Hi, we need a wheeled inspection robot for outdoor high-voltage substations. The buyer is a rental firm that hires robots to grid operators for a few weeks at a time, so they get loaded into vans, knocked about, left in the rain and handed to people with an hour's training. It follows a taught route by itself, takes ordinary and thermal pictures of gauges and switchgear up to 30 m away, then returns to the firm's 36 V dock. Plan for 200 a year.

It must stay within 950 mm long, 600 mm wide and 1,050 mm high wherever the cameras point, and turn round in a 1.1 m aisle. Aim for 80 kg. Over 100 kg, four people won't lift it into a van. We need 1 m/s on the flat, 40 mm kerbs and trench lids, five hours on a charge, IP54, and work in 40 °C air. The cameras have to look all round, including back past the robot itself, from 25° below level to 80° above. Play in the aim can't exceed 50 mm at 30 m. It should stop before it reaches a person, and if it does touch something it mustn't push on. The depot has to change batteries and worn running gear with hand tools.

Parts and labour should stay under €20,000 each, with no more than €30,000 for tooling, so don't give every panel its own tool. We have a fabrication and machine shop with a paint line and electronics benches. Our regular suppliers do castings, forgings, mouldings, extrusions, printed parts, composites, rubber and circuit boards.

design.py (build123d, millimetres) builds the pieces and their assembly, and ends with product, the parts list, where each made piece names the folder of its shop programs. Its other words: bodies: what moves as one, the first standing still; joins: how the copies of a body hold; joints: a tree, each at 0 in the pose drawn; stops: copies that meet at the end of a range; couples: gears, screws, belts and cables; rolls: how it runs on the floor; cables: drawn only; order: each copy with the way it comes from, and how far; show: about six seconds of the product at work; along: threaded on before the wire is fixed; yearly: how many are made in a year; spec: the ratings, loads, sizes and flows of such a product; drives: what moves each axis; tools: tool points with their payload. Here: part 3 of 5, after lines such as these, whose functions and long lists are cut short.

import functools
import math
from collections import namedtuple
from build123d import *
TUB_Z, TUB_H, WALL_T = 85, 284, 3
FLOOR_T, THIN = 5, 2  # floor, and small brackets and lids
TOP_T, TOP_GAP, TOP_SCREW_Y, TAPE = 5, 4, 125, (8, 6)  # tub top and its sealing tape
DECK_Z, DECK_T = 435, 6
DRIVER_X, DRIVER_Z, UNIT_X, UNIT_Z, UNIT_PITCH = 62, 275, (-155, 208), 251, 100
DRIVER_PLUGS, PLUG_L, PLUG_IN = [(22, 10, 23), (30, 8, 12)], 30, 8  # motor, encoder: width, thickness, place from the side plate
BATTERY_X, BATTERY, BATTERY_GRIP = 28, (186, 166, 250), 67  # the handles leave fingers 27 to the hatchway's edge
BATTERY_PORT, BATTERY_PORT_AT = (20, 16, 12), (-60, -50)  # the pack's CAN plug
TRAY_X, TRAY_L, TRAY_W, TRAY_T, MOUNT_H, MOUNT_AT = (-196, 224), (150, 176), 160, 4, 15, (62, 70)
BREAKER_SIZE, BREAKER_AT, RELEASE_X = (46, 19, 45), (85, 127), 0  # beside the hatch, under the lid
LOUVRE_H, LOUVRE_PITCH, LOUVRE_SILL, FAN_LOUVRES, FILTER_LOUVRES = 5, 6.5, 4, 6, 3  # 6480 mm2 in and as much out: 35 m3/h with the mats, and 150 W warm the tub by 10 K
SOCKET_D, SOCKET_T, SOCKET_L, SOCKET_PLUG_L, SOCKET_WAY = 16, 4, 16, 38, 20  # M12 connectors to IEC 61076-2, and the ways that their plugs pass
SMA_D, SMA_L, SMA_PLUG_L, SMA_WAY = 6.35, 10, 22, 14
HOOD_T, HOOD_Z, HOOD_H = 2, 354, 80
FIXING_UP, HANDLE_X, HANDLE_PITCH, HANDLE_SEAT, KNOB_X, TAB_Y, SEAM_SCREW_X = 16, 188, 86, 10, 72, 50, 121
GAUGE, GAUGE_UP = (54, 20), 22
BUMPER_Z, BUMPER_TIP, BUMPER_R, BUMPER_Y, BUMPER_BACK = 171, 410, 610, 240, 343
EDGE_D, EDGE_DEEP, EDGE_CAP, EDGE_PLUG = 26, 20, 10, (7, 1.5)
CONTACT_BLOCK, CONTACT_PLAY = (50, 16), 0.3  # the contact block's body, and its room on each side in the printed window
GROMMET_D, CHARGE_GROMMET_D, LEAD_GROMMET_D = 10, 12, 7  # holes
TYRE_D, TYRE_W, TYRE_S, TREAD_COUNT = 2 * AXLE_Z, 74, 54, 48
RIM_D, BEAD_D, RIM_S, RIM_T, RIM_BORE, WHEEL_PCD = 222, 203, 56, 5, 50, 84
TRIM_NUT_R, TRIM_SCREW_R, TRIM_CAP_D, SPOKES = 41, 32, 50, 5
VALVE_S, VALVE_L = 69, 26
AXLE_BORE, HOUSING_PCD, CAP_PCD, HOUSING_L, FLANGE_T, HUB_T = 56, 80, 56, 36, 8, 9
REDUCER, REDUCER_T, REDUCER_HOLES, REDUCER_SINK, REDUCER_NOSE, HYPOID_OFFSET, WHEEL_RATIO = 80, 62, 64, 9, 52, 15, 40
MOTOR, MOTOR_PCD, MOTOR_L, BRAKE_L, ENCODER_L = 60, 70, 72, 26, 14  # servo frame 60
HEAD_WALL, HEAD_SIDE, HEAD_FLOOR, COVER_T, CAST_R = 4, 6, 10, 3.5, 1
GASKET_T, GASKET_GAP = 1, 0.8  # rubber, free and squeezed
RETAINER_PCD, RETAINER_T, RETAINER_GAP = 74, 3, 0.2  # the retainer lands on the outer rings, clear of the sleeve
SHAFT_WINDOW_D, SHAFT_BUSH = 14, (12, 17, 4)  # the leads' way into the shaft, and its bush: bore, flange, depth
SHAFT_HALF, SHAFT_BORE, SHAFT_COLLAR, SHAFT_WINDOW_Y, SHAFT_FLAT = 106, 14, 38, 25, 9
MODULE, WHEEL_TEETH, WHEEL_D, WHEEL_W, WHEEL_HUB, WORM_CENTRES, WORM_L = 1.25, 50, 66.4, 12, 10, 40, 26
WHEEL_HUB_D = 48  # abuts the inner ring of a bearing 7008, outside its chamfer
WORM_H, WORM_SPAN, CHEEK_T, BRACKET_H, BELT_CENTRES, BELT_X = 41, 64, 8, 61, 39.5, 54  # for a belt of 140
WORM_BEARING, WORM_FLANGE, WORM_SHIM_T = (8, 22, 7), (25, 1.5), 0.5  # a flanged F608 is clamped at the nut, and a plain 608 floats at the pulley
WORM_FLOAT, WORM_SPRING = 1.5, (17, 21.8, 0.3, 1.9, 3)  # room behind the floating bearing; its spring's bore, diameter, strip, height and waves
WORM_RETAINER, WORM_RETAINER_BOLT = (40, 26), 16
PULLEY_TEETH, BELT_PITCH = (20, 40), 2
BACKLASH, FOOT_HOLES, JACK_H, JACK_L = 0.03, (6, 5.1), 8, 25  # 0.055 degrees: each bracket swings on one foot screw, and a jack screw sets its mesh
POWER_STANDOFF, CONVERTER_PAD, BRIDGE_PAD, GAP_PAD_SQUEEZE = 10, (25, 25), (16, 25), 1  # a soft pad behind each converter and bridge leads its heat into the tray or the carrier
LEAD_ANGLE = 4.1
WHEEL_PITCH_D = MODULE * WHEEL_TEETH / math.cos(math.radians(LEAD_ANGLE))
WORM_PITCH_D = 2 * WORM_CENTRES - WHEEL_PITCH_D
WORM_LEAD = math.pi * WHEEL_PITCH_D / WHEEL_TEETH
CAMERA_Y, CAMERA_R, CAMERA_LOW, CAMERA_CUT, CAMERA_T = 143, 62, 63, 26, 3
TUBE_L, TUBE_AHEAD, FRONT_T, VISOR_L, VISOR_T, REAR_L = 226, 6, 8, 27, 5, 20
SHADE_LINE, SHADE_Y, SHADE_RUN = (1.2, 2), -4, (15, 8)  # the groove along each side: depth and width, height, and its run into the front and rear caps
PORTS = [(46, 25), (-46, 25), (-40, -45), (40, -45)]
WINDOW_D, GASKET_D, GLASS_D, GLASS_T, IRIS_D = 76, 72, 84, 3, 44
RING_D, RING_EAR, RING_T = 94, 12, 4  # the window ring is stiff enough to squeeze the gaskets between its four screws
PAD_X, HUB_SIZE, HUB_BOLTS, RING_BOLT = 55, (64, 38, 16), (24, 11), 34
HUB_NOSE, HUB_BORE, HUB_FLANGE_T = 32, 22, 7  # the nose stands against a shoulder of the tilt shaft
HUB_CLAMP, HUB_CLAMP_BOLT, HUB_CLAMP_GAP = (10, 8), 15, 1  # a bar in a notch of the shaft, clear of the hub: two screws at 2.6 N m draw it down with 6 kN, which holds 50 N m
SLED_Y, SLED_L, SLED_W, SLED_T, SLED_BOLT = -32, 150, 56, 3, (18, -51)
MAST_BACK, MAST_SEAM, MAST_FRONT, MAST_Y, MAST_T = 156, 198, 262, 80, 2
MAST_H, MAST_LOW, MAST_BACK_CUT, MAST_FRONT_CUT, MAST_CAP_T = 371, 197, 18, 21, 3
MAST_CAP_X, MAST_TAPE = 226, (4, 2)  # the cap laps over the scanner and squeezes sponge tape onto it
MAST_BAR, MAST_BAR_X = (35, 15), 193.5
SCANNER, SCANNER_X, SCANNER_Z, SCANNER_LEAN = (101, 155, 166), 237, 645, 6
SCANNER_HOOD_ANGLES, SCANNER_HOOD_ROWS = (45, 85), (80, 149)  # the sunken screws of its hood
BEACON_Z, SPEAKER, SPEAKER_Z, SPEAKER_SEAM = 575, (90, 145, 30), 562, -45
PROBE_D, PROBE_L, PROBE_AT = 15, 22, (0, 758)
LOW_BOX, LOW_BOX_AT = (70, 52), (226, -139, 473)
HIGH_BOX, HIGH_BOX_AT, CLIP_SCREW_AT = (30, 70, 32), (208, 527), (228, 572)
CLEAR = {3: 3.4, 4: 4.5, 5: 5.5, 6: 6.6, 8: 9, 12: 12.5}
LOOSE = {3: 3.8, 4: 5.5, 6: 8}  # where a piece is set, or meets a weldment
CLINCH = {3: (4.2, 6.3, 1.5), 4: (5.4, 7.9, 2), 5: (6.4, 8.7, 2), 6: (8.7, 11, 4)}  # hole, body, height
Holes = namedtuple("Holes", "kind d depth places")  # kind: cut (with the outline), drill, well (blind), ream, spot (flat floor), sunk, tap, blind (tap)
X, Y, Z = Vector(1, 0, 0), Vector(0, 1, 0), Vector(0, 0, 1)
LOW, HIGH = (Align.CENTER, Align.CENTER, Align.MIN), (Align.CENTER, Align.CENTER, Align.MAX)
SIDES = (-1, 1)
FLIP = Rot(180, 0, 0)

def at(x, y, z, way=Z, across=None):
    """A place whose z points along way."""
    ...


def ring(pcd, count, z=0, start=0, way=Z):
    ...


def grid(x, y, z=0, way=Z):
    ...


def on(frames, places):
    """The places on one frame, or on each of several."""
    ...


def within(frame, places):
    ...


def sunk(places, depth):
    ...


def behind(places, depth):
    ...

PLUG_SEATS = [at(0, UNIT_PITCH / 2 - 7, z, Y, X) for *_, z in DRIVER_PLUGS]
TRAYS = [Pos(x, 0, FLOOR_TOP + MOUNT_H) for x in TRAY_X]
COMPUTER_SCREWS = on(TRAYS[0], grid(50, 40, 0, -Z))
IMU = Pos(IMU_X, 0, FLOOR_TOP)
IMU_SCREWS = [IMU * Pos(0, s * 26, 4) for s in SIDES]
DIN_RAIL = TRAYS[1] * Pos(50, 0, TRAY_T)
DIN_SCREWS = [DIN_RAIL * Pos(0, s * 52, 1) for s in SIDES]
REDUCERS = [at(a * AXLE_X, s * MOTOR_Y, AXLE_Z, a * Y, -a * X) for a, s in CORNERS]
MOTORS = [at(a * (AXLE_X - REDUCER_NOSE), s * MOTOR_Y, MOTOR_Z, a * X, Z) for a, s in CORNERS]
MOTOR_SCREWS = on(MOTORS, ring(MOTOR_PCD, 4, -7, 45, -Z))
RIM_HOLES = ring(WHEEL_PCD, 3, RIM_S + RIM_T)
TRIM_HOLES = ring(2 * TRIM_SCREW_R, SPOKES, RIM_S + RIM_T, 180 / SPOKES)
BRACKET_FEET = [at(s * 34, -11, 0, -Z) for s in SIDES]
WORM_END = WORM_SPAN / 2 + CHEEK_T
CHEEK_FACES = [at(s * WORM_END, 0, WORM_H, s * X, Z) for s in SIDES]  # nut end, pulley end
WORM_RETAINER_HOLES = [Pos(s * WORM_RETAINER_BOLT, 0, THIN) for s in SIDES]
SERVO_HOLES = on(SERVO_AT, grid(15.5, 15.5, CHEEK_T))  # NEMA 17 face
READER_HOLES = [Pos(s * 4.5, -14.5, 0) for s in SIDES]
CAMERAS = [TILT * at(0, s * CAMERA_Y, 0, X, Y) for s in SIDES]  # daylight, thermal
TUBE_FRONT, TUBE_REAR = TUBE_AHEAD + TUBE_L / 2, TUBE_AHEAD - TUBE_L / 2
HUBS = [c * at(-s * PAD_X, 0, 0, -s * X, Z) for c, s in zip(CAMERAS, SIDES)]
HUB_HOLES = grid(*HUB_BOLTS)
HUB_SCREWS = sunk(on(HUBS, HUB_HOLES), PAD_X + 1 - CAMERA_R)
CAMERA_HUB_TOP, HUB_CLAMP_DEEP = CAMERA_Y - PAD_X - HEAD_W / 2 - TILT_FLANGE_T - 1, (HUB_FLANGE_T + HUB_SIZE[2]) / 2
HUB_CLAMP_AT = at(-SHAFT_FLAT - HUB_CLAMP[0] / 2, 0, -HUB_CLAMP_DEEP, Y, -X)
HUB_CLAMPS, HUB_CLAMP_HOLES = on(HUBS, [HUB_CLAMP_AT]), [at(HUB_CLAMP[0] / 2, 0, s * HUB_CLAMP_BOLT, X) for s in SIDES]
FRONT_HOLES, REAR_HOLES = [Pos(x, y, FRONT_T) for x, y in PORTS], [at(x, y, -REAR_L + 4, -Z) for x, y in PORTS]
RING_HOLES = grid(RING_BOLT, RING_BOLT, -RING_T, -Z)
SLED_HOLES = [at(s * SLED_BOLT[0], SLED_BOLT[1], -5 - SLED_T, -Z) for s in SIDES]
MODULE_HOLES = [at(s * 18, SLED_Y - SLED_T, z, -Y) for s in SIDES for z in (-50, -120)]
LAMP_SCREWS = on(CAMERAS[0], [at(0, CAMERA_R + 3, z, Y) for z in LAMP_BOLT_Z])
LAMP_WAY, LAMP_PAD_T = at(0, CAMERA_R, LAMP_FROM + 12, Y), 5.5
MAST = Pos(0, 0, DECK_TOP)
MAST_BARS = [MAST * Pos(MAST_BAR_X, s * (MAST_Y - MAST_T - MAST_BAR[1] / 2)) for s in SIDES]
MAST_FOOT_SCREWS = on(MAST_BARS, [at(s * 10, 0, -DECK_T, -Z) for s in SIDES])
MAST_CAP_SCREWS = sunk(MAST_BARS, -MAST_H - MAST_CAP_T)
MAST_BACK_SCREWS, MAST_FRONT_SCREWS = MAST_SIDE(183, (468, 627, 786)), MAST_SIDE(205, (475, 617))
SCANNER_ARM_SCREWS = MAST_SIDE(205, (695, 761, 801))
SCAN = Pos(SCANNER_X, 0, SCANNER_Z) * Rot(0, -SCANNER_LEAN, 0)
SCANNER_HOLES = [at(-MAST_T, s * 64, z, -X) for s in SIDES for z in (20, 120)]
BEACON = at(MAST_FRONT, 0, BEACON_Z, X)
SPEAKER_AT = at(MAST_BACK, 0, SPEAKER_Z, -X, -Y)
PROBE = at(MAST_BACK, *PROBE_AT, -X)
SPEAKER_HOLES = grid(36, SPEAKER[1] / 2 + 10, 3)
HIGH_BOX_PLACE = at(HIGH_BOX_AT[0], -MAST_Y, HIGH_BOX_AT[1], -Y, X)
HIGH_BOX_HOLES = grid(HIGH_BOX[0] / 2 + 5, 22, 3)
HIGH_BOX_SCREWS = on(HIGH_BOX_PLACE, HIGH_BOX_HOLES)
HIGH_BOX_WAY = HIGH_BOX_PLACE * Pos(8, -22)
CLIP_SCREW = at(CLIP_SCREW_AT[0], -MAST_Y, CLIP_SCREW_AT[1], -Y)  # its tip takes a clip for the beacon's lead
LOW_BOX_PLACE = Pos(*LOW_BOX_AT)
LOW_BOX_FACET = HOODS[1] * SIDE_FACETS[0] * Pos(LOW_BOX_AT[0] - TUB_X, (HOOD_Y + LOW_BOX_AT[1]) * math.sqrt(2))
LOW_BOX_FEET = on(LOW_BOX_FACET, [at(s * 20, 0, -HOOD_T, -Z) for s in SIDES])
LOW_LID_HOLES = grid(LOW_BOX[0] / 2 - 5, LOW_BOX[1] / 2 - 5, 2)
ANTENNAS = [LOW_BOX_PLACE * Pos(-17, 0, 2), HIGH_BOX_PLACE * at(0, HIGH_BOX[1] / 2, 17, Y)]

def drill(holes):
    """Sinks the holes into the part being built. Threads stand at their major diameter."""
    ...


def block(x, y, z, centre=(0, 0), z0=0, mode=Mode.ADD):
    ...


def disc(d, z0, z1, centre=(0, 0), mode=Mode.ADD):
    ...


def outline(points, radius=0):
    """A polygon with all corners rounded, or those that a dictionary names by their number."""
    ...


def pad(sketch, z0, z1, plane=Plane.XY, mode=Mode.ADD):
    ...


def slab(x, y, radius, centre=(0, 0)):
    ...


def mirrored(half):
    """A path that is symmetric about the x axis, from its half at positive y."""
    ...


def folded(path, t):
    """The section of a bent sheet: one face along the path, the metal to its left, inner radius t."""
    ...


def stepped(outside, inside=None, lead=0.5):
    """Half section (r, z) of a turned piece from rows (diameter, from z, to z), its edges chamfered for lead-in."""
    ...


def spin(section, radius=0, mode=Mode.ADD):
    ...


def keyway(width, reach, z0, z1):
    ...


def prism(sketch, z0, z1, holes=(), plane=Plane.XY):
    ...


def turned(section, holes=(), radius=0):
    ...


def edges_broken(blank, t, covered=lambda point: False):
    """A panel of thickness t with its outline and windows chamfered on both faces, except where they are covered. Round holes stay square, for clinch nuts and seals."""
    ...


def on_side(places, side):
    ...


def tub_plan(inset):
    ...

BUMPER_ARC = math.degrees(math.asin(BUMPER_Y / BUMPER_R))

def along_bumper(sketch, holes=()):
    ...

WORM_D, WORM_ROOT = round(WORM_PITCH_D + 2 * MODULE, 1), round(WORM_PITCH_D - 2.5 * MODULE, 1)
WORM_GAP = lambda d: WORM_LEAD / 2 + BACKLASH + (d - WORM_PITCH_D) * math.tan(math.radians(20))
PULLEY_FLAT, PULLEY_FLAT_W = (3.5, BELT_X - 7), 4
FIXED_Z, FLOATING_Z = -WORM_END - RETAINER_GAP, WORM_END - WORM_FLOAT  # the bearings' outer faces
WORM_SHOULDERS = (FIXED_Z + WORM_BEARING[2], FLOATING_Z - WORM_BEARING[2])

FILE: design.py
WORM_STEPS = [  # a nut on M8 x 1, at 6 N m, clamps the fixed bearing's inner ring solid against its shoulder; the balls carry only the spring's 60 N and the worm's thrust
    (8, FIXED_Z - 6, FIXED_Z), (6.6, FIXED_Z, FIXED_Z + 2), (8, FIXED_Z + 2, WORM_SHOULDERS[0]), (12, WORM_SHOULDERS[0], -WORM_L / 2),
    (WORM_D, -WORM_L / 2, WORM_L / 2), (12, WORM_L / 2, WORM_SHOULDERS[1]), (8, WORM_SHOULDERS[1], FLOATING_Z), (7.98, FLOATING_Z, BELT_X + 4)]


def make_worm():  # single start, right hand
    rim = WORM_D + 1
    groove = outline([(d / 2, s * WORM_GAP(d) / 2) for d, s in ((WORM_ROOT, -1), (rim, -1), (rim, 1), (WORM_ROOT, 1))])
    turn = Solid.sweep((Plane.XZ * groove).face(), Wire([Edge.make_helix(WORM_LEAD, WORM_LEAD, WORM_PITCH_D / 2)]), is_frenet=True)
    with BuildPart() as worm:
        spin(stepped(WORM_STEPS, lead=0.3))
        for k in range(-4, 4):
            add(Pos(0, 0, k * WORM_LEAD) * turn, mode=Mode.SUBTRACT)
        block(2, 10, PULLEY_FLAT_W, (PULLEY_FLAT[0] + 1, 0), PULLEY_FLAT[1] - PULLEY_FLAT_W / 2, Mode.SUBTRACT)
    return worm.part


def bracket_points():
    """An extruded h: two cheeks for the worm's bearings, a web, and a wing for the motor."""
    a, b = WORM_SPAN / 2, WORM_END
    return [(-b, 14), (-b, -18), (a, -18), (a, -BELT_CENTRES - 20), (b, -BELT_CENTRES - 20), (b, 14), (a, 14), (a, -7), (a - 4, -11), (4 - a, -11), (-a, -7), (-a, 14)]


BRACKET_SIDE = [Holes("drill", LOOSE[3], CHEEK_T, SERVO_HOLES)]  # the servo shifts by 0.4 each way to tension the belt
BRACKET_DRILLING = [Holes("blind", 5, 12, BRACKET_FEET), Holes("blind", 3, 9, sunk(READER_HOLES, -BRACKET_H)), Holes("tap", 4, 7, [at(0, -18, JACK_H, -Y)])]
BRACKET_BORES = [(WORM_BEARING[1], 0, 2 * WORM_END), (23, -BELT_CENTRES, CHEEK_T)]  # diameter, y, depth: H7 seats of the bearings 608, motor pilot
FLANGE_SEAT = Holes("cut", WORM_FLANGE[0] + 0.5, WORM_FLANGE[1] - RETAINER_GAP, CHEEK_FACES[:1])  # the flange stands proud, so that the retainer clamps it
CHEEK_THREADS = Holes("tap", 3, CHEEK_T, on(CHEEK_FACES, sunk(WORM_RETAINER_HOLES, THIN)))


def make_worm_bracket():
    bores = [Holes("cut", d, depth, [at(WORM_END, y, WORM_H, X)]) for d, y, depth in BRACKET_BORES]
    return prism(outline(bracket_points()), 0, BRACKET_H, [*bores, FLANGE_SEAT, CHEEK_THREADS, *BRACKET_SIDE, *BRACKET_DRILLING])


def make_worm_retainer():  # one clamps the fixed bearing's flange, and one seats the floating bearing's spring
    return prism(slab(*WORM_RETAINER, 6), 0, THIN, [Holes("cut", WORM_SPRING[0], THIN, [Pos(0, 0, THIN)]), Holes("cut", CLEAR[3], THIN, WORM_RETAINER_HOLES)])


def make_slip_ring_fork():
    tip = WORM_CENTRES + 6
    fork = outline([(-8, -19), (8, -19), (8, tip), (3.1, tip), (3.1, tip - 12), (-3.1, tip - 12), (-3.1, tip), (-8, tip)], 1)
    return prism(fork, 0, THIN, [Holes("cut", CLEAR[3], THIN, sunk(READER_HOLES, -THIN))])


# ================================================================ camera housings
def camera_section(inset=0):
    r, low, cut = CAMERA_R - inset, CAMERA_LOW - inset, CAMERA_CUT - inset * (2 - math.sqrt(2))
    with BuildSketch() as section:
        with BuildLine():
            Polyline((-r, 0), (-r, cut - low), (cut - r, -low), (r - cut, -low), (r, cut - low), (r, 0))
            ThreePointArc((r, 0), (0, r), (-r, 0))
        make_face()
        fillet([v for v in section.vertices() if v.Y < -1], max(6 - inset, 2))
    return section.sketch


def camera_room(inset):
    """The inside of a camera housing, less the bosses round its four screws."""
    room = camera_section(inset)
    with BuildSketch() as section:
        add(room)
        for x, y in PORTS:
            with Locations(Pos(x, y) * Rot(0, 0, math.degrees(math.atan2(y, x))) * Pos(6, 0)):
                SlotCenterToCenter(12, 8.4, mode=Mode.SUBTRACT)
    return section.sketch


def shade_lines():
    depth, width = SHADE_LINE
    with BuildSketch() as lines, Locations(*[(s * (CAMERA_R - depth / 2), SHADE_Y) for s in SIDES]):
        Rectangle(depth, width)
    return lines.sketch


def tube_section():
    outside, room, lines = camera_section(), camera_room(CAMERA_T), shade_lines()
    with BuildSketch() as section:
        add(outside)
        add(room, mode=Mode.SUBTRACT)
        with Locations(*[(s * (PAD_X + 2.5), -1) for s in SIDES]):
            Rectangle(5, 44)  # pads for the hub
        with Locations((0, CAMERA_R - 3.5)):
            Rectangle(16, 4)  # pad for the lamp
        add(outside, mode=Mode.INTERSECT)
        add(lines, mode=Mode.SUBTRACT)
        with Locations(*PORTS):
            Circle(1.65, mode=Mode.SUBTRACT)
    return section.sketch


def tube_holes(k):
    holes = [
        Holes("blind", 4, 12, [at(x, y, z, way) for x, y in PORTS for z, way in ((TUBE_FRONT, Z), (TUBE_REAR, -Z))]),
        Holes("sunk", 4, CAMERA_R - PAD_X - 1, within(CAMERAS[k], HUB_SCREWS[4 * k : 4 * k + 4])),
    ]
    lamp = [Holes("tap", 4, LAMP_PAD_T, within(CAMERAS[0], sunk(LAMP_SCREWS, 3))), Holes("drill", LEAD_GROMMET_D, LAMP_PAD_T, [LAMP_WAY])]
    return holes + (lamp if k == 0 else [])


def camera_tube(k):
    bore = Holes("cut", HUB_NOSE, CAMERA_R - PAD_X, within(CAMERAS[k], sunk([HUBS[k]], PAD_X - CAMERA_R)))
    return prism(tube_section(), TUBE_REAR, TUBE_FRONT, [bore, *tube_holes(k)])


def make_daylight_tube():
    return camera_tube(0)


def make_thermal_tube():
    return camera_tube(1)


def make_cap_gasket():
    outside, room = camera_section(0.3), camera_room(CAMERA_T + 0.8)
    with BuildPart() as gasket:
        pad(outside, 0, GASKET_T)
        pad(room, 0, GASKET_T, mode=Mode.SUBTRACT)
        drill([Holes("cut", 4.2, GASKET_T, [Pos(x, y, GASKET_T) for x, y in PORTS])])
    return gasket.part


GLASS_BORE, GLASS_SEAT = GLASS_D + 0.3, GLASS_T + 2 * GASKET_GAP
FRONT_DRILLING = [Holes("sunk", 4, FRONT_T, FRONT_HOLES), Holes("blind", 3, 4.8, sunk(RING_HOLES, RING_T)), Holes("blind", 3, 7, sunk(SLED_HOLES, SLED_T))]


@functools.cache
def front_casting():
    with BuildPart() as cap:
        pad(camera_section(), 0, FRONT_T + VISOR_L)
        pad(camera_section(VISOR_T), FRONT_T, FRONT_T + VISOR_L, mode=Mode.SUBTRACT)
        fillet(cap.faces().filter_by(Axis.Z).sort_by(Axis.Z)[1].edges(), CAST_R)
        with BuildSketch(Plane.YZ) as visor:
            with BuildLine():
                edge = Spline((-CAMERA_LOW - 1, FRONT_T + 3), (-20, FRONT_T + 9), (25, FRONT_T + 20), (CAMERA_R + 1, FRONT_T + VISOR_L - 0.5))
                Polyline(edge @ 1, (CAMERA_R + 1, 60), (-CAMERA_LOW - 1, 60), edge @ 0)
            make_face()
        extrude(visor.sketch, CAMERA_R + 1, both=True, mode=Mode.SUBTRACT)
        disc(WINDOW_D, 0, FRONT_T, mode=Mode.SUBTRACT)
        pad(shade_lines(), 0, SHADE_RUN[0], mode=Mode.SUBTRACT)
        for s in SIDES:
            disc(9, -5, 0, (s * SLED_BOLT[0], SLED_BOLT[1]))
    return cap.part


def make_front_cap():
    casting = front_casting()
    with BuildPart() as cap:
        add(casting)
        disc(GLASS_BORE, 0, GLASS_SEAT, mode=Mode.SUBTRACT)
        drill(FRONT_DRILLING)
    return cap.part


REAR_DRILLING = [Holes("drill", CLEAR[4], REAR_L, sunk(REAR_HOLES, -4)), Holes("spot", 7.5, 4, sunk(REAR_HOLES, -4)), Holes("drill", CLEAR[12], 4, [at(0, 0, -REAR_L, -Z)])]


def rear_outside():
    with BuildPart() as cap:
        pad(camera_section(), -REAR_L, 0)
        fillet(cap.edges().group_by(Axis.Z)[0], 5)
        pad(shade_lines(), -SHADE_RUN[1], 0, mode=Mode.SUBTRACT)
    return cap.part


def rear_room():
    section = camera_room(4)
    with BuildPart() as room:
        pad(section, 4 - REAR_L, 0)
        fillet(room.edges().group_by(Axis.Z)[0], CAST_R)
    return room.part


def make_rear_cap():
    outside, room = rear_outside(), rear_room()
    with BuildPart() as cap:
        add(outside)
        add(room, mode=Mode.SUBTRACT)
        drill(REAR_DRILLING)
    return cap.part


def make_window_gasket():
    return turned(stepped([(GLASS_D, 0, GASKET_T)], [(GASKET_D, 0, GASKET_T)], 0))


RING_DRILLING = [Holes("drill", CLEAR[3], RING_T, RING_HOLES)]


def window_ring_blank():
    with BuildPart() as blank:
        disc(RING_D, -RING_T, 0)
        for p in RING_HOLES:
            disc(RING_EAR, -RING_T, 0, (p.position.X, p.position.Y))
        disc(WINDOW_D, -RING_T, 0, mode=Mode.SUBTRACT)
    return blank.part


def make_window_ring():
    with BuildPart() as clamp:
        add(window_ring_blank())
        drill(RING_DRILLING)
    return clamp.part


IRIS_SECTION = stepped([(GLASS_D, 0, GLASS_T)], [(IRIS_D + 6.2, 0, 2), (IRIS_D, 2, GLASS_T)], 0.3)


def make_iris_plate():
    return turned(IRIS_SECTION)


def make_camera_sled():
    with BuildPart() as sled:
        pad(folded([(SLED_BOLT[1] - 6, -5), (SLED_Y, -5), (SLED_Y, -SLED_L)][::-1], SLED_T), -SLED_W / 2, SLED_W / 2, Plane.YZ)
        drill([Holes("cut", CLEAR[3], SLED_T, SLED_HOLES + MODULE_HOLES)])
    return sled.part


HUB_STEP = HUB_CLAMP_GAP - SHAFT_FLAT
CAMERA_HUB_DRILLING = [Holes("tap", 4, HUB_SIZE[2], HUB_HOLES), Holes("blind", 4, 11, on(HUB_CLAMP_AT, sunk(HUB_CLAMP_HOLES, HUB_CLAMP[0] + HUB_CLAMP_GAP)))]
HUB_CLAMP_DRILLING = [Holes("drill", CLEAR[4], HUB_CLAMP[0], HUB_CLAMP_HOLES)]


def make_camera_hub():
    length, width, height = HUB_SIZE
    with BuildPart() as hub:
        block(*HUB_SIZE, z0=-height)
        block(length, width, height - HUB_FLANGE_T, (HUB_STEP - length / 2, 0), -height, Mode.SUBTRACT)
        disc(HUB_NOSE - 0.05, 0, CAMERA_HUB_TOP)
        disc(HUB_BORE, -height, CAMERA_HUB_TOP, mode=Mode.SUBTRACT)
        chamfer(hub.edges().group_by(Axis.Z)[-1].sort_by(SortBy.RADIUS)[0], 0.3)
        drill(CAMERA_HUB_DRILLING)
    return hub.part


def make_hub_clamp():
    return prism(slab(*HUB_CLAMP, 0), -HUB_SIZE[1] / 2, HUB_SIZE[1] / 2, HUB_CLAMP_DRILLING)


# ================================================================ mast
def mast_bar_holes(k):
    side = SIDES[k]
    here = lambda places: within(MAST_BARS[k], on_side(places, side))
    holes = [
        Holes("blind", 6, 16, here(sunk(MAST_FOOT_SCREWS, DECK_T))),
        Holes("blind", 4, 9, here(sunk(MAST_CAP_SCREWS, MAST_CAP_T))),
        Holes("blind", 4, 9, here(sunk(MAST_BACK_SCREWS + MAST_FRONT_SCREWS + SCANNER_ARM_SCREWS, MAST_T))),
    ]
    return holes + ([Holes("blind", 3, 8, here(sunk(HIGH_BOX_SCREWS[:2], 3 + MAST_T)))] if side < 0 else [])


def make_near_mast_bar():
    return prism(slab(*MAST_BAR, 0), 0, MAST_H, mast_bar_holes(0))


def make_far_mast_bar():
    return prism(slab(*MAST_BAR, 0), 0, MAST_H, mast_bar_holes(1))


MAST_BACK_PATH = mirrored([(MAST_BACK, MAST_Y - MAST_BACK_CUT), (MAST_BACK + MAST_BACK_CUT, MAST_Y), (MAST_SEAM, MAST_Y)])[::-1]
MAST_FRONT_PATH = mirrored([(MAST_FRONT, MAST_Y - MAST_FRONT_CUT), (MAST_FRONT - MAST_FRONT_CUT, MAST_Y), (MAST_SEAM + 1, MAST_Y)])
SPEAKER_NUTS, HIGH_BOX_NUTS = behind(on(SPEAKER_AT, SPEAKER_HOLES), 3 + MAST_T), behind(HIGH_BOX_SCREWS[2:], 3 + MAST_T)
CLIP_NUTS = behind([CLIP_SCREW], MAST_T)


def mast_holes(*rows):
    return [Holes("cut", d, MAST_T, within(MAST, places)) for d, places in rows]

def mast_back_blank():
    holes = mast_holes((CLEAR[4], MAST_BACK_SCREWS), (CLINCH[4][0], SPEAKER_NUTS), (10, [SPEAKER_AT]), (CLEAR[12], [PROBE]), (CLEAR[3], sunk(HIGH_BOX_SCREWS[:2], 3)))
    return prism(folded(MAST_BACK_PATH, MAST_T), 0, MAST_H, holes)


def make_mast_back():
    return edges_broken(mast_back_blank(), MAST_T)


def make_mast_front():
    holes = mast_holes((CLEAR[4], MAST_FRONT_SCREWS), (CLINCH[3][0], HIGH_BOX_NUTS + CLIP_NUTS), (22.3, [BEACON]), (LEAD_GROMMET_D, [HIGH_BOX_WAY]))
    return prism(folded(MAST_FRONT_PATH, MAST_T), 0, MAST_LOW, holes)


MAST_CAP_HOLES = [Holes("sunk", 4, MAST_CAP_T, within(MAST * Pos(0, 0, MAST_H), MAST_CAP_SCREWS))]


def make_mast_cap():
    points = [(MAST_CAP_X, MAST_Y), *MAST_BACK_PATH[1:-1], (MAST_CAP_X, -MAST_Y)]
    return prism(outline(points, 2 * MAST_T), 0, MAST_CAP_T, MAST_CAP_HOLES)


def make_mast_shelf():
    points = [(MAST_SEAM + 14, -MAST_Y), *MAST_FRONT_PATH[1:-1], (MAST_SEAM + 14, MAST_Y)]
    return prism(outline(points, {1: 2 * MAST_T, 2: 2 * MAST_T, 3: 2 * MAST_T, 4: 2 * MAST_T}), 0, MAST_CAP_T)


def make_scanner_bracket():
    with BuildPart() as bracket:
        pad(folded(mirrored([(0, MAST_Y), (-50, MAST_Y)]), MAST_T), 0, SCANNER[2] - 2)
        split(bisect_by=Plane(SCAN.inverse() * at(MAST_SEAM + 1, 0, 0, X)))
        pad(slab(108, 134, 6, (0, 76)), -MAST_T, 0, Plane.YZ, Mode.SUBTRACT)
        drill([Holes("cut", CLEAR[5], MAST_T, SCANNER_HOLES), Holes("cut", CLEAR[4], MAST_T, within(SCAN, SCANNER_ARM_SCREWS))])
    return bracket.part


def make_low_antenna_box():
    x, y = LOW_BOX
    slope = Plane(LOW_BOX_PLACE.inverse() * LOW_BOX_FACET)
    room = prism(slab(x - 5, y - 5, 1), -100, 0).split(slope.offset(3))
    with BuildPart() as box:
        pad(slab(x, y, 2), -100, 0)
        split(bisect_by=slope)
        add(room, mode=Mode.SUBTRACT)
        for p in LOW_LID_HOLES:
            disc(8, -14, 0, (p.position.X, p.position.Y))
        with Locations(*within(LOW_BOX_PLACE, sunk(LOW_BOX_FEET, HOOD_T))):
            Cylinder(4.5, 11, align=HIGH)
        drill([Holes("cut", 2.3, 11, sunk(LOW_LID_HOLES, 2)), Holes("cut", 2.8, 11, within(LOW_BOX_PLACE, sunk(LOW_BOX_FEET, HOOD_T))), Holes("cut", 14, 3, [slope.location * FLIP])])
    return box.part


def make_antenna_lid():
    return prism(slab(*LOW_BOX, 2), 0, THIN, [Holes("cut", CLEAR[3], THIN, LOW_LID_HOLES), Holes("cut", 8.4, THIN, within(LOW_BOX_PLACE, ANTENNAS[:1]))])


def make_high_antenna_box():
    x, y, z = HIGH_BOX
    with BuildPart() as box:
        block(x, y, z)
        fillet(box.edges().filter_by(Axis.Y).group_by(Axis.Z)[-1], 6)
        pad(slab(x + 20, y - 10, 2), 0, 3)
        block(x - 5, y - 6, z - 4, mode=Mode.SUBTRACT)
        drill([Holes("cut", CLEAR[3], 3, HIGH_BOX_HOLES), Holes("cut", 8.4, 3, within(HIGH_BOX_PLACE, ANTENNAS[1:]))])
    return box.part


# ================================================================ standard parts
def socket(across, z0, z1):
    with BuildSketch(Plane.XY.offset(z0)) as hexagon:
        RegularPolygon(across / 2, 6, major_radius=False)
    extrude(hexagon.sketch, z1 - z0, mode=Mode.SUBTRACT)


@functools.cache
def make_screw(standard, d, length):
    r, key = d / 2, {3: 2.5, 4: 3, 5: 4, 6: 5, 8: 6}.get(d, 2)
    tip = [(0, -length), (r - 0.12 * d, -length), (r, 0.12 * d - length)]
    if standard == "ISO4762":
        head = {3: 5.5, 4: 7, 5: 8.5, 6: 10, 8: 13}[d] / 2
        section, recess = [*tip, (r, 0), (head, 0), (head, 0.9 * d), (0.9 * head, d), (0, d)], (key, 0.45 * d, d)
    elif standard == "ISO7380":
        head = {3: 5.7, 4: 7.6, 5: 9.5, 6: 10.5}[d] / 2
        section, recess = [*tip, (r, 0), (head, 0), (head, 0.08 * d), (0.85 * head, 0.28 * d), (0.45 * head, 0.55 * d), (0, 0.55 * d)], (0.6 * d, 0.2 * d, d)
    elif standard == "ISO10642":
        section, recess = [*tip, (r, -0.62 * d), (1.12 * d, 0), (0, 0)], (0.65 * d, -0.44 * d, 0)
    elif standard == "ISO4026":
        section, recess = [*tip, (r, 0), (0, 0)], (d / 2, -0.39 * length, 0)
    else:
        point = [(0, -length), (0.1 * d, -length), (r, 0.8 * d - length)] if standard == "TAPPING" else tip
        section, recess = [*point, (r, 0), (0.94 * d, 0), (0.94 * d, 0.4 * d), (0.56 * d, 0.81 * d), (0, 0.81 * d)], (0.6 * d, 0.35 * d, d)
    with BuildPart() as screw:
        spin(section)
        socket(*recess)
    return screw.part


def make_nut(d, across, height, collar=0):
    with BuildPart() as nut:
        with BuildSketch():
            RegularPolygon(across / 2, 6, major_radius=False)
        extrude(amount=height)
        if collar:
            disc(0.9 * across, height, height + collar)
        disc(d, 0, height + collar, mode=Mode.SUBTRACT)
    return nut.part


def round_part(outside, inside=None, holes=()):
    return turned(stepped(outside, inside, 0), holes)


def make_ring(bore, d, z0, z1):
    return round_part([(d, z0, z1)], [(bore, z0, z1)])


def make_clinch_nut(d):
    hole, body, height = CLINCH[d]
    return round_part([(hole, -0.9, 0), (body, 0, height)], [(d, -0.9, height)])


def make_inner_ring(bore, d, width):
    return turned(stepped([(round(bore + 0.32 * (d - bore), 1), 0, width)], [(bore, 0, width)], 0.4))


def make_outer_ring(bore, d, width):
    return turned(stepped([(d, 0, width)], [(round(bore + 0.34 * (d - bore), 1), 0, width)], 0.4))


def make_lip_seal(bore, d, width=7):
    r, wall = bore / 2, d / 2 - 1.5
    return turned([(r, 3), (r + 1.5, 2), (r + 1.5, width - 1.5), (wall, width - 1.5), (wall, 0), (d / 2, 0), (d / 2, width), (r, width)])


def make_o_ring(bore, cord):
    with BuildPart() as piece:
        Torus((bore + cord) / 2, cord / 2)
    return piece.part


def make_key(width, height, length):
    with BuildPart() as key:
        with BuildSketch():
            SlotOverall(length, width)
        extrude(amount=height)
    return key.part


def make_grommet(hole, bore, wall, rim=2, tail=2, holes=()):
    """Its flange lies on the panel, its neck is squeezed in the hole, and a coned lip snaps behind it."""
    r = hole / 2
    neck, lip = r + min(0.4, 0.15 * (hole - bore) / 2), r + min(0.7, hole / 14)
    return turned([(bore / 2, -wall - tail), (r - 0.3, -wall - tail), (lip, -wall - 0.4), (lip, -wall), (neck, -wall), (neck, 0), (r + rim, 0), (r + rim, 1.5), (bore / 2, 1.5)], holes)


def make_shaft_bush():
    bore, flange, depth = SHAFT_BUSH
    return turned(stepped([(SHAFT_WINDOW_D + 0.2, -depth, 0), (flange, 0, 1.5)], [(bore, -depth, 1.5)], 0.3))


def make_dowel(d, length):
    return turned(stepped([(d, 0, length)], lead=0.1 * d))


def make_earth_lug():
    with BuildPart() as lug:
        disc(12, 0, 1)
        block(7, 17, 1, (0, 8.5))
        block(7, 8, 6, (0, 13))
        disc(6.4, 0, 1, mode=Mode.SUBTRACT)
    return lug.part


def make_wave_spring(bore, d, strip, height, waves):
    with BuildPart() as wave:
        for turn in range(0, 360 // waves + 1, 10):
            with BuildSketch(Plane(Rot(0, 0, turn) * Plane.XZ.location)), Locations(((bore + d) / 4, (height - strip) / 2 * math.cos(math.radians(waves * turn)))):
                Rectangle((d - bore) / 2, strip)
        loft()
    with BuildPart() as spring, PolarLocations(0, waves):
        add(wave.part)
    return spring.part


def make_slot_nut():  # for slot 6
    half = [(3, 1.5), (3, 0), (7.7, 0), (7.7, -1.8), (4, -5.3)]
    return prism(outline(half + [(-x, z) for x, z in reversed(half)]), -6, 6, [Holes("tap", 5, 6.8, [Pos(0, 0, 1.5)])], Plane.XZ)


def make_rim_seal():
    width, thickness = TAPE
    with BuildPart() as tape:
        pad(tub_plan(0.5), -thickness, 0)
        pad(tub_plan(0.5 + width), -thickness, 0, mode=Mode.SUBTRACT)
    return tape.part


def make_flanged_ring():
    (_, d, width), (flange, t) = WORM_BEARING, WORM_FLANGE
    return round_part([(d, -width, -t), (flange, -t, 0)], [(14.4, -width, 0)])


def make_lock_nut():
    with BuildPart() as nut:
        spin(stepped([(45, 0, 7)], [(30, 0, 7)]))
        with PolarLocations(22.5, 4):
            Box(4, 5, 7, align=LOW, mode=Mode.SUBTRACT)
    return nut.part


# ================================================================ bought units: wheels and their drives
def make_rim():
    r, seat, s0, s1 = RIM_D / 2, BEAD_D / 2, TYRE_S - 30, TYRE_S + 30
    barrel = [(seat - 4, s0 + 5), (seat + 1.5, s0), (r, s0), (r, s0 + 4), (seat + 2.5, s0 + 4), (seat, s0 + 7)]
    section = [(RIM_BORE / 2, RIM_S), (seat - 4, RIM_S), *barrel, *[(x, s0 + s1 - s) for x, s in reversed(barrel)], (seat - 4, RIM_S + RIM_T), (RIM_BORE / 2, RIM_S + RIM_T)]
    valve = round_part([(11, -1, 4), (7, 4, VALVE_L - 9), (9, VALVE_L - 9, VALVE_L)])
    with BuildPart() as rim:
        spin(section)
        add(Rot(0, 0, 180 / SPOKES) * at(seat - 4, 0, VALVE_S, -X) * valve)
        drill([Holes("drill", CLEAR[8], RIM_T, RIM_HOLES), Holes("tap", 3, RIM_T, TRIM_HOLES)])
    return rim.part


def make_tyre():
    r, w, seat = TYRE_D / 2, TYRE_W / 2, BEAD_D / 2
    grooves = [(r - 0.3, 6), (r - 4, 6), (r - 4, 8), (r - 0.5, 8), (r - 2, 17), (r - 5, 17), (r - 5, 19)]
    half = [(seat, 17), (seat, 23), (seat + 2.5, 26), (RIM_D / 2 + 0.5, 26), (RIM_D / 2 + 1.5, 33), (r - 25, w + 1), (r - 8, w - 2.5), (r - 2.4, 19), *grooves[::-1], (r, 3)]
    inside = [(r - 12, 20), (r - 26, w - 6), (seat + 10, 20)]
    section = half + [(x, -s) for x, s in reversed(half)] + [(x, -s) for x, s in reversed(inside)] + inside
    count = 2 * len(half) - 1
    zigzag = [(4, -w - 2), (4, -18), (-3, -7), (3, 0), (-3, 7), (4, 18), (4, w + 2)]
    sipe = outline([(y + 1.8, s) for y, s in zigzag] + [(y - 1.8, s) for y, s in reversed(zigzag)])
    with BuildPart() as groove:
        pad(sipe, r - 3.5, r + 1, Plane.YZ)
        for s in SIDES:
            pad(outline([(r - 3, s * 20), (r - 3, s * (w + 2)), (r - 19, s * (w + 2)), (r - 10, s * (w - 7)), (r - 6, s * 20)]), -5.8, -2.2, Plane.XZ)
    with BuildPart() as tyre:
        spin([(x, TYRE_S + s) for x, s in section], {5: 22, 6: 17, count - 5: 22, count - 6: 17})
        with PolarLocations(0, TREAD_COUNT):
            add(Pos(0, 0, TYRE_S) * groove.part, mode=Mode.SUBTRACT)
    return tyre.part


CROWN_WHEEL = (12, 22)
REDUCER_THREADS = within(REDUCERS[0], sunk(MOTOR_SCREWS[:4], 7))


def make_reducer():  # it mounts by either face
    inlet, half = Plane(REDUCERS[0].inverse() * MOTORS[0]), REDUCER_T / 2
    bolts = lambda s: grid(REDUCER_HOLES / 2, REDUCER_HOLES / 2, s * half, s * Z)
    with BuildPart() as case:
        pad(slab(REDUCER, REDUCER, 2), -half, half)
        disc(AXLE_BORE - 0.05, -half - 3, half + 3)
        pad(slab(MOTOR, MOTOR, 3), 0, REDUCER_NOSE - REDUCER / 2 + 2, inlet)
        disc(30.1, -half - 3, half + 3, mode=Mode.SUBTRACT)
        disc(64.2, CROWN_WHEEL[0] - 0.1, CROWN_WHEEL[1] + 0.1, mode=Mode.SUBTRACT)
        mouth = [inlet.location * FLIP]
        drill([Holes("cut", 50, 3.5, mouth), Holes("cut", 22.1, 37, mouth), Holes("cut", 26.2, 6.2, sunk(mouth, 11.9)), Holes("tap", 5, 11, REDUCER_THREADS),
               Holes("cut", CLEAR[6], REDUCER_T, bolts(1)), Holes("cut", 11, REDUCER_SINK, bolts(1) + bolts(-1))])
    return case.part


def make_reducer_output():
    z0, (a, b), z1 = -REDUCER_T / 2 - 2, CROWN_WHEEL, REDUCER_T / 2 + 2
    with BuildPart() as output:
        spin(stepped([(30, z0, a), (64, a, b), (30, b, z1)], [(17, z0, z1)]))
        keyway(5, 10.8, z0, z1)
    return output.part


def make_reducer_pinion():
    with BuildPart() as pinion:
        spin(stepped([(22, 5, 12), (26, 12, 18), (22, 18, 36)], [(14, 5, 36)]))
        keyway(5, 9.3, 5, 36)
    return pinion.part


def make_wheel_motor():
    with BuildPart() as case:
        pad(slab(MOTOR, MOTOR, 3), -7, 0)
        disc(49.98, 0, 3)
        disc(MOTOR, -MOTOR_L, -7)
        block(14, 24, 18, (MOTOR / 2 + 4, 0), -25)
        spin(stepped([(8.1, -MOTOR_L, -63), (31, -63, -9), (14.1, -9, 3)], lead=0), mode=Mode.SUBTRACT)
        drill([Holes("cut", CLEAR[5], 7, ring(MOTOR_PCD, 4, 0, 45))])
    return case.part


def make_wheel_rotor():
    with BuildPart() as rotor:
        spin(stepped([(8, -MOTOR_L - BRAKE_L - 8, -62), (30, -62, -10), (14, -10, 30)], lead=0))
        block(9, 5, 20, (4.5, 0), 8)
    return rotor.part


def make_wheel_encoder():
    top = -MOTOR_L - BRAKE_L
    return round_part([(MOTOR - 6, top - ENCODER_L, top)], None, [Holes("cut", 8.1, 9, [Pos(0, 0, top)])])


# ================================================================ bought units: electrics
def make_wall_unit(width, depth, fins=0, sockets=()):
    with BuildPart() as unit:
        pad(slab(width, UNIT_PITCH + 12, 3), 0, 3)
        block(width, UNIT_PITCH - 14, depth)
        for k in range(fins):
            block(3, UNIT_PITCH - 14, 5, ((k - (fins - 1) / 2) * 8, 0), depth - 5, Mode.SUBTRACT)
        for size, seat in zip(sockets, PLUG_SEATS):
            pad(plug_section(size), -PLUG_IN, 0, Plane(seat), Mode.SUBTRACT)
        drill([Holes("cut", CLEAR[4], 3, [Pos(0, s * UNIT_PITCH / 2, 3) for s in SIDES])])
    return unit.part


def plug_section(size):
    """Keyed by one cut corner."""
    x, y = size[0] / 2, size[1] / 2
    return outline([(-x, -y), (x, -y), (x, y - 3), (x - 3, y), (-x, y)])


def make_driver_plug(size):
    return prism(plug_section(size), -PLUG_IN, PLUG_L - PLUG_IN)


def snap_in(size, wall):
    """The part of a unit that passes its panel, with a clip at each end."""
    x, y, depth = size
    pad(slab(x, y, 1), -depth, 0)
    pad(outline([(-x / 2 - 0.6, -wall), (-x / 2, -wall - 4), (x / 2, -wall - 4), (x / 2 + 0.6, -wall)]), -5, 5, Plane.XZ)


def make_breaker():
    x, y, _ = BREAKER_SIZE
    with BuildPart() as breaker:
        snap_in(BREAKER_SIZE, TOP_T)
        pad(slab(x + 4, y + 4, 2), 0, 2.5)
        pad(outline([(-17, 2), (17, 2), (17, 8.5), (0, 5), (-17, 4)]), -7, 7, Plane.XZ)  # rocker
    return breaker.part


def make_filter_cowl(size, rows, all_round=False):
    x, y, _ = size
    levels = [LOUVRE_SILL + k * LOUVRE_PITCH for k in range(rows)]
    with BuildPart() as cowl:
        snap_in(size, TOP_T)
        pad(slab(x + 6, y + 6, 3), 0, levels[-1] + LOUVRE_H + 2)
        for z in levels:  # louvres, with the filter mat behind them
            for s in SIDES:
                block(x - 6, 6, LOUVRE_H, (0, s * (y / 2 + 3)), z, Mode.SUBTRACT)
                if all_round:
                    block(6, y - 6, LOUVRE_H, (s * (x / 2 + 3), 0), z, Mode.SUBTRACT)
    return cowl.part


def make_socket():
    return round_part([(SOCKET_D, -SOCKET_L, 0), (20, 0, SOCKET_T)], None, [Holes("tap", 12, 9, [Pos(0, 0, SOCKET_T)])])


def make_socket_plug():
    return round_part([(12, -8, 0), (15, 0, SOCKET_PLUG_L)])


def make_aerial_socket():
    return round_part([(SMA_D, -SMA_L, 0), (10, 0, 2), (SMA_D, 2, 7)])


def make_aerial_plug():
    return round_part([(9, 2, 10), (5, 10, SMA_PLUG_L)], None, [Holes("tap", SMA_D, 6, [at(0, 0, 2, -Z)])])


def make_battery():
    with BuildPart() as pack:
        pad(slab(*BATTERY[:2], 6), 0, BATTERY[2])
        block(36, 26, 14, (60, 50), BATTERY[2])  # plugs for load and charger
        block(*BATTERY_PORT, BATTERY_PORT_AT, BATTERY[2])
        for s in SIDES:
            block(6, 70, 20, (s * BATTERY_GRIP, 0), BATTERY[2])  # carrying handles
            block(6, 58, 15, (s * BATTERY_GRIP, 0), BATTERY[2], Mode.SUBTRACT)
    return pack.part


def make_gap_pad(size, gap):
    return prism(slab(*size, 0), 0, gap + GAP_PAD_SQUEEZE)


def make_mount():
    return round_part([(4, -FLOOR_T, 0), (15, 0, MOUNT_H)], None, [Holes("tap", 4, 7, [Pos(0, 0, MOUNT_H)])])


COMPUTER_THREADS = within(TRAYS[0] * Pos(0, 0, TRAY_T), sunk(COMPUTER_SCREWS, TRAY_T))


def make_computer():
    with BuildPart() as case:
        pad(slab(130, 110, 4), 0, 62)
        with Locations((0, 0, 50)), GridLocations(9, 1, 13, 1):
            Box(5, 110, 12, align=LOW, mode=Mode.SUBTRACT)
        drill([Holes("tap", 4, 7, COMPUTER_THREADS)])
    return case.part


def make_imu():
    with BuildPart() as case:
        pad(slab(36, 62, 3), 0, 4)
        block(36, 40, 22)
        drill([Holes("cut", CLEAR[4], 4, within(IMU, IMU_SCREWS))])
    return case.part


def make_din_rail():  # top hat 35 x 7.5 to EN 60715
    half = [(12.5, 1), (12.5, 7.5), (17.5, 7.5), (17.5, 6.5), (13.5, 6.5), (13.5, 0)]
    return prism(outline(half + [(-x, z) for x, z in reversed(half)]), -64, 64, [Holes("cut", CLEAR[4], 1, within(DIN_RAIL, DIN_SCREWS))], Plane.XZ)


def make_rail_unit(width, height):
    half = [(17.5, 0), (17.5, -1), (16.9, -1), (17.5, -4), (42, -4), (42, height - 22), (23, height - 22), (23, height)]
    return prism(outline(half + [(-x, z) for x, z in reversed(half)]), -width / 2, width / 2, plane=Plane.XZ)


def make_gauge():
    with BuildPart() as gauge:
        snap_in((*GAUGE, 6), HOOD_T)
        pad(slab(GAUGE[0] + 4, GAUGE[1] + 4, 2), 0, 1.5)
    return gauge.part


def make_contacts():
    with BuildPart() as contacts:
        pad(slab(*CONTACT_BLOCK, 1), -10, 0)
        pad(slab(58, 22, 2), 0, 2)
        for s in SIDES:
            block(18, 12, 2, (s * 14, 0), 2)
    return contacts.part


def make_stop_button():
    return turned([(0, -42), (10, -42), (10, -14), (11, -14), (11, 0), (14.5, 0), (14.5, 9), (19, 11), (19, 19), (12, 22), (0, 22)], radius={8: 2})


def make_push_button():
    return turned([(0, -28), (8, -28), (8, -14), (9.5, -14), (9.5, 0), (12, 0), (11, 2.5), (8.3, 2.5), (8.3, 1.5), (7.8, 1.5), (7.8, 3.5), (0, 3.5)])


def make_beacon_lens():
    return turned([(0, 12), (25, 12), (25, 24), (12, 33), (0, 33)], radius={2: 8, 3: 20})


def make_safety_edge():
    top, foot, nose = -WALL_T, -WALL_T - EDGE_D, BUMPER_R + EDGE_DEEP
    section = lambda grow: outline([(BUMPER_R, foot - grow), (nose + grow, foot - grow), (nose + grow, top + grow), (BUMPER_R, top + grow)], {1: 12 + grow, 2: 12 + grow})
    rubber, seam = along_bumper(section(0)), prism(section(1) - section(-0.8), -0.6, 0.6, plane=Plane.XZ)
    plug = round_part([(EDGE_PLUG[0], -1, EDGE_PLUG[1])], None, [Holes("cut", 3, 1, [Pos(0, 0, EDGE_PLUG[1])])])
    with BuildPart() as edge:
        add(rubber)
        for s in SIDES:  # a cap closes each end
            add(Rot(0, 0, s * (BUMPER_ARC - math.degrees(EDGE_CAP / BUMPER_R))) * seam, mode=Mode.SUBTRACT)
            add(Rot(0, 0, s * BUMPER_ARC) * at(BUMPER_R + 7, 0, top - 9, s * Y) * plug)
    return edge.part


def make_handle():
    with BuildPart() as handle:
        with BuildSketch(Plane.XZ):
            with BuildLine():
                outer = Spline((-54, 0), (-47, 15), (-30, 27), (0, 31), (30, 27), (47, 15), (54, 0))
                inner = Spline((-35, 0), (-32, 11), (-20, 19), (0, 22), (20, 19), (32, 11), (35, 0))
                Line(outer @ 0, inner @ 0)
                Line(outer @ 1, inner @ 1)
            make_face()
        extrude(amount=8.5, both=True)
        fillet(handle.edges().filter_by(GeomType.BSPLINE), 3)
        feet = [Pos(s * HANDLE_PITCH / 2, 0, HANDLE_SEAT) for s in SIDES]
        drill([Holes("cut", CLEAR[6], HANDLE_SEAT, feet), Holes("cut", 10.5, 25, sunk(feet, -25))])
    return handle.part


def make_star_knob():
    with BuildPart() as knob:
        with BuildSketch(Plane.XY.offset(10)) as star:
            Circle(20)
            with PolarLocations(27, 5):
                Circle(11, mode=Mode.SUBTRACT)
            fillet(star.vertices(), 3.5)
        extrude(amount=13)
        fillet(knob.edges().group_by(Axis.Z)[-1], 2.5)
        disc(18, 0, 10)
        disc(6, -10, 0)
    return knob.part


def make_antenna():
    coil = lambda z: [p for k in range(5) for p in ((1.5, z + 5 * k), (4, z + 5 * k + 1), (4, z + 5 * k + 2.5), (1.5, z + 5 * k + 3.5))]
    return turned([(0, -9), (4, -9), (4, 0), (12, 0), (12, 5), (6, 12), (3.5, 29), (1.5, 31), *coil(38), *coil(116), (1.5, 188), (3, 189), (3, 195), (0, 195)])


def make_speaker():
    x, y, z = SPEAKER
    plan = lambda inset: outline([(inset + 3 - x / 2, 0), (x / 2 - 3 - inset, 0), (x / 2 - 3 - inset, z - inset), (inset + 3 - x / 2, z - inset)], {2: 18 - inset, 3: 18 - inset})
    with BuildPart() as case:
        pad(plan(0), -y / 2, y / 2, Plane.XZ)
        pad(plan(-1), -SPEAKER_SEAM - 1, -SPEAKER_SEAM + 1, Plane.XZ, Mode.SUBTRACT)
        pad(plan(1), -SPEAKER_SEAM - 1, -SPEAKER_SEAM + 1, Plane.XZ)
        pad(slab(x, z + 3, 8, (0, -z / 2 - 1.5)), y / 2 - 8, y / 2, Plane(at(0, 0, 0, Y, X)))
        pad(slab(x - 2, y + 32, 4), 0, 3)
        drill([Holes("cut", CLEAR[4], 3, SPEAKER_HOLES)])
    return case.part


SCANNER_THREADS = sunk(SCANNER_HOLES, MAST_T)
CHIN = ((42, 0), (130, 40))
CHIN_FACE, DISPLAY = Pos(CHIN[0][0], 0) * Rot(0, 180 - math.degrees(math.atan2(CHIN[1][1], CHIN[1][0] - CHIN[0][0])), 0) * Pos(-52, 0), (14, 34, 2)


def scanner_plan(z0, z1, inset=0):
    r = SCANNER[1] / 2 - inset
    nose = SCANNER[0] - SCANNER[1] / 2
    with BuildPart() as body:
        block(nose, 2 * r, z1 - z0, (nose / 2, 0), z0)
        disc(2 * r, z0, z1, (nose, 0))
        split(bisect_by=Plane.YZ)
    return body.part


def scanner_mouth(inset=0):
    x, z0, z1 = 9 + 1.2 * inset, 72 + 1.3 * inset, SCANNER[2] - 7 - 1.8 * inset
    return prism(outline([(x, z0), (130, z0), (130, z1), (x, z1)], {0: 22 - inset / 2, 3: 22 - inset / 2}), -100, 100, plane=Plane.XZ)


def make_scanner():
    body, mouth = scanner_plan(0, SCANNER[2]), scanner_mouth()
    with BuildPart() as case:
        add(body)
        pad(outline([CHIN[0], (CHIN[1][0], 0), CHIN[1]]), -100, 100, Plane.XZ, Mode.SUBTRACT)
        pad(slab(*DISPLAY), -1, 0, Plane(CHIN_FACE), Mode.SUBTRACT)
        add(mouth, mode=Mode.SUBTRACT)
        block(44, 104, 130, (-22, 0), 11)  # connector housing inside the mast
        drill([Holes("tap", 5, 8, SCANNER_THREADS)])
    return case.part


def make_scanner_hood():
    body, mouth, opening = scanner_plan(0, SCANNER[2], 1), scanner_mouth(), scanner_mouth(11)
    with BuildPart() as piece:
        add(body)
        add(mouth, mode=Mode.INTERSECT)
        add(opening, mode=Mode.SUBTRACT)
        heads = [Pos(SCANNER[0] - SCANNER[1] / 2, 0) * Rot(0, 0, s * a) * at(SCANNER[1] / 2, 0, z, X) for s in SIDES for a in SCANNER_HOOD_ANGLES for z in SCANNER_HOOD_ROWS]
        drill([Holes("cut", 6, 2.5, heads), Holes("cut", 2.5, 4, heads)])
    return piece.part


def make_scanner_window():
    opening = scanner_mouth(11)
    with BuildPart() as piece:
        with Locations((SCANNER[0] - SCANNER[1] / 2, 0, 80)):
            Cone(68, 56, 65, align=LOW)
        add(opening, mode=Mode.INTERSECT)
    return piece.part


def make_probe():
    with BuildPart() as probe:
        spin(stepped([(12, -12, 0), (PROBE_D + 3, 0, 4), (PROBE_D, 4, PROBE_L)]))
        with Locations((0, 0, 8)), PolarLocations(PROBE_D / 2, 8):
            Box(2, 2, PROBE_L - 12, align=LOW, mode=Mode.SUBTRACT)
    return probe.part


# ================================================================ bought units: head
def make_worm_wheel():  # throated, right hand; the flanks are drawn as those of a helical gear
    pitch, angle = WHEEL_PITCH_D / 2, math.radians(20)
    base, root, throat, tip = pitch * math.cos(angle), pitch - 1.25 * MODULE, pitch + MODULE, WHEEL_D / 2 + 0.1
    involute = lambda r: math.tan(a := math.acos(base / r)) - a
    half_gap = lambda r: math.pi / WHEEL_TEETH / 2 + involute(r) - involute(pitch)
    flank = lambda s: [(r * math.cos(half_gap(r)), s * r * math.sin(half_gap(r))) for r in (root - 0.1, pitch, tip)]
    with BuildSketch() as gap:
        with BuildLine():
            for s in SIDES:
                ThreePointArc(*flank(s))
            Line(flank(-1)[0], flank(1)[0])
            Line(flank(-1)[2], flank(1)[2])
        make_face()
    length = WHEEL_W + 2
    twist = math.degrees(length * math.tan(math.radians(LEAD_ANGLE)) / pitch)
    helical = Solid.extrude_linear_with_rotation(gap.face(), (0, 0, 0), (0, 0, length), twist)
    with BuildPart() as cutter:
        add(Pos(0, 0, -length / 2) * helical)
        Torus(WORM_CENTRES, WORM_CENTRES - root, rotation=(0, 0, 180), mode=Mode.INTERSECT)
    low, high = -WHEEL_W / 2 - WHEEL_HUB, WHEEL_W / 2
    with BuildPart() as wheel:
        spin(stepped([(WHEEL_HUB_D, low, -high), (WHEEL_D, -high, high)], [(30, low, high)], 0.4))
        Torus(WORM_CENTRES, WORM_CENTRES - throat, mode=Mode.SUBTRACT)
        with PolarLocations(0, WHEEL_TEETH, 180 / WHEEL_TEETH - twist / 2):
            add(cutter.part, mode=Mode.SUBTRACT)
        keyway(8, 18.3, low, high)
    return wheel.part


SERVO_THREADS = grid(15.5, 15.5)


def make_servo():
    with BuildPart() as case:
        pad(slab(42, 42, 4), -48, 0)
        disc(36, -62, -48)
        disc(22, 0, 2)
        spin(stepped([(21, -44, -6), (5.05, -6, 2)], lead=0), mode=Mode.SUBTRACT)
        drill([Holes("tap", 3, 5, SERVO_THREADS)])
    return case.part


def make_servo_rotor():
    with BuildPart() as rotor:
        spin(stepped([(20, -43, -7), (5, -7, 26)], lead=0))
        block(2, 6, 16, (3, 0), 10, Mode.SUBTRACT)
    return rotor.part


PULLEY_D = [round(teeth * BELT_PITCH / math.pi, 2) for teeth in PULLEY_TEETH]


def make_pulley(d, hub, bore):
    return round_part([(hub, -10, -4.2), (d + 4, -4.2, -3.5), (d, -3.5, 3.5), (d + 4, 3.5, 4.2)], [(bore, -10, 4.2)], [Holes("tap", 3, hub / 2, [at(hub / 2, 0, -7, X)])])


def make_belt():
    def run(grow):
        small, big = (d / 2 + grow for d in PULLEY_D)
        lean = math.asin((big - small) / BELT_CENTRES)
        touch = lambda x, r, s: (x + r * math.sin(lean), s * r * math.cos(lean))
        with BuildSketch() as loop:
            with BuildLine():
                ThreePointArc(touch(0, big, 1), (-big, 0), touch(0, big, -1))
                ThreePointArc(touch(BELT_CENTRES, small, 1), (BELT_CENTRES + small, 0), touch(BELT_CENTRES, small, -1))
                for s in SIDES:
                    Line(touch(0, big, s), touch(BELT_CENTRES, small, s))
            make_face()
        return loop.sketch

    outside, inside = run(1.2), run(0)
    with BuildPart() as belt:
        pad(outside, -3, 3)
        pad(inside, -3, 3, mode=Mode.SUBTRACT)
    return belt.part


def make_encoder_reader():
    with BuildPart() as reader:
        block(16, 34.5, 8, (0, -0.75))
        block(16, 5, 8, (0, 14), -8)
        drill([Holes("cut", CLEAR[3], 8, sunk(READER_HOLES, -8))])
    return reader.part
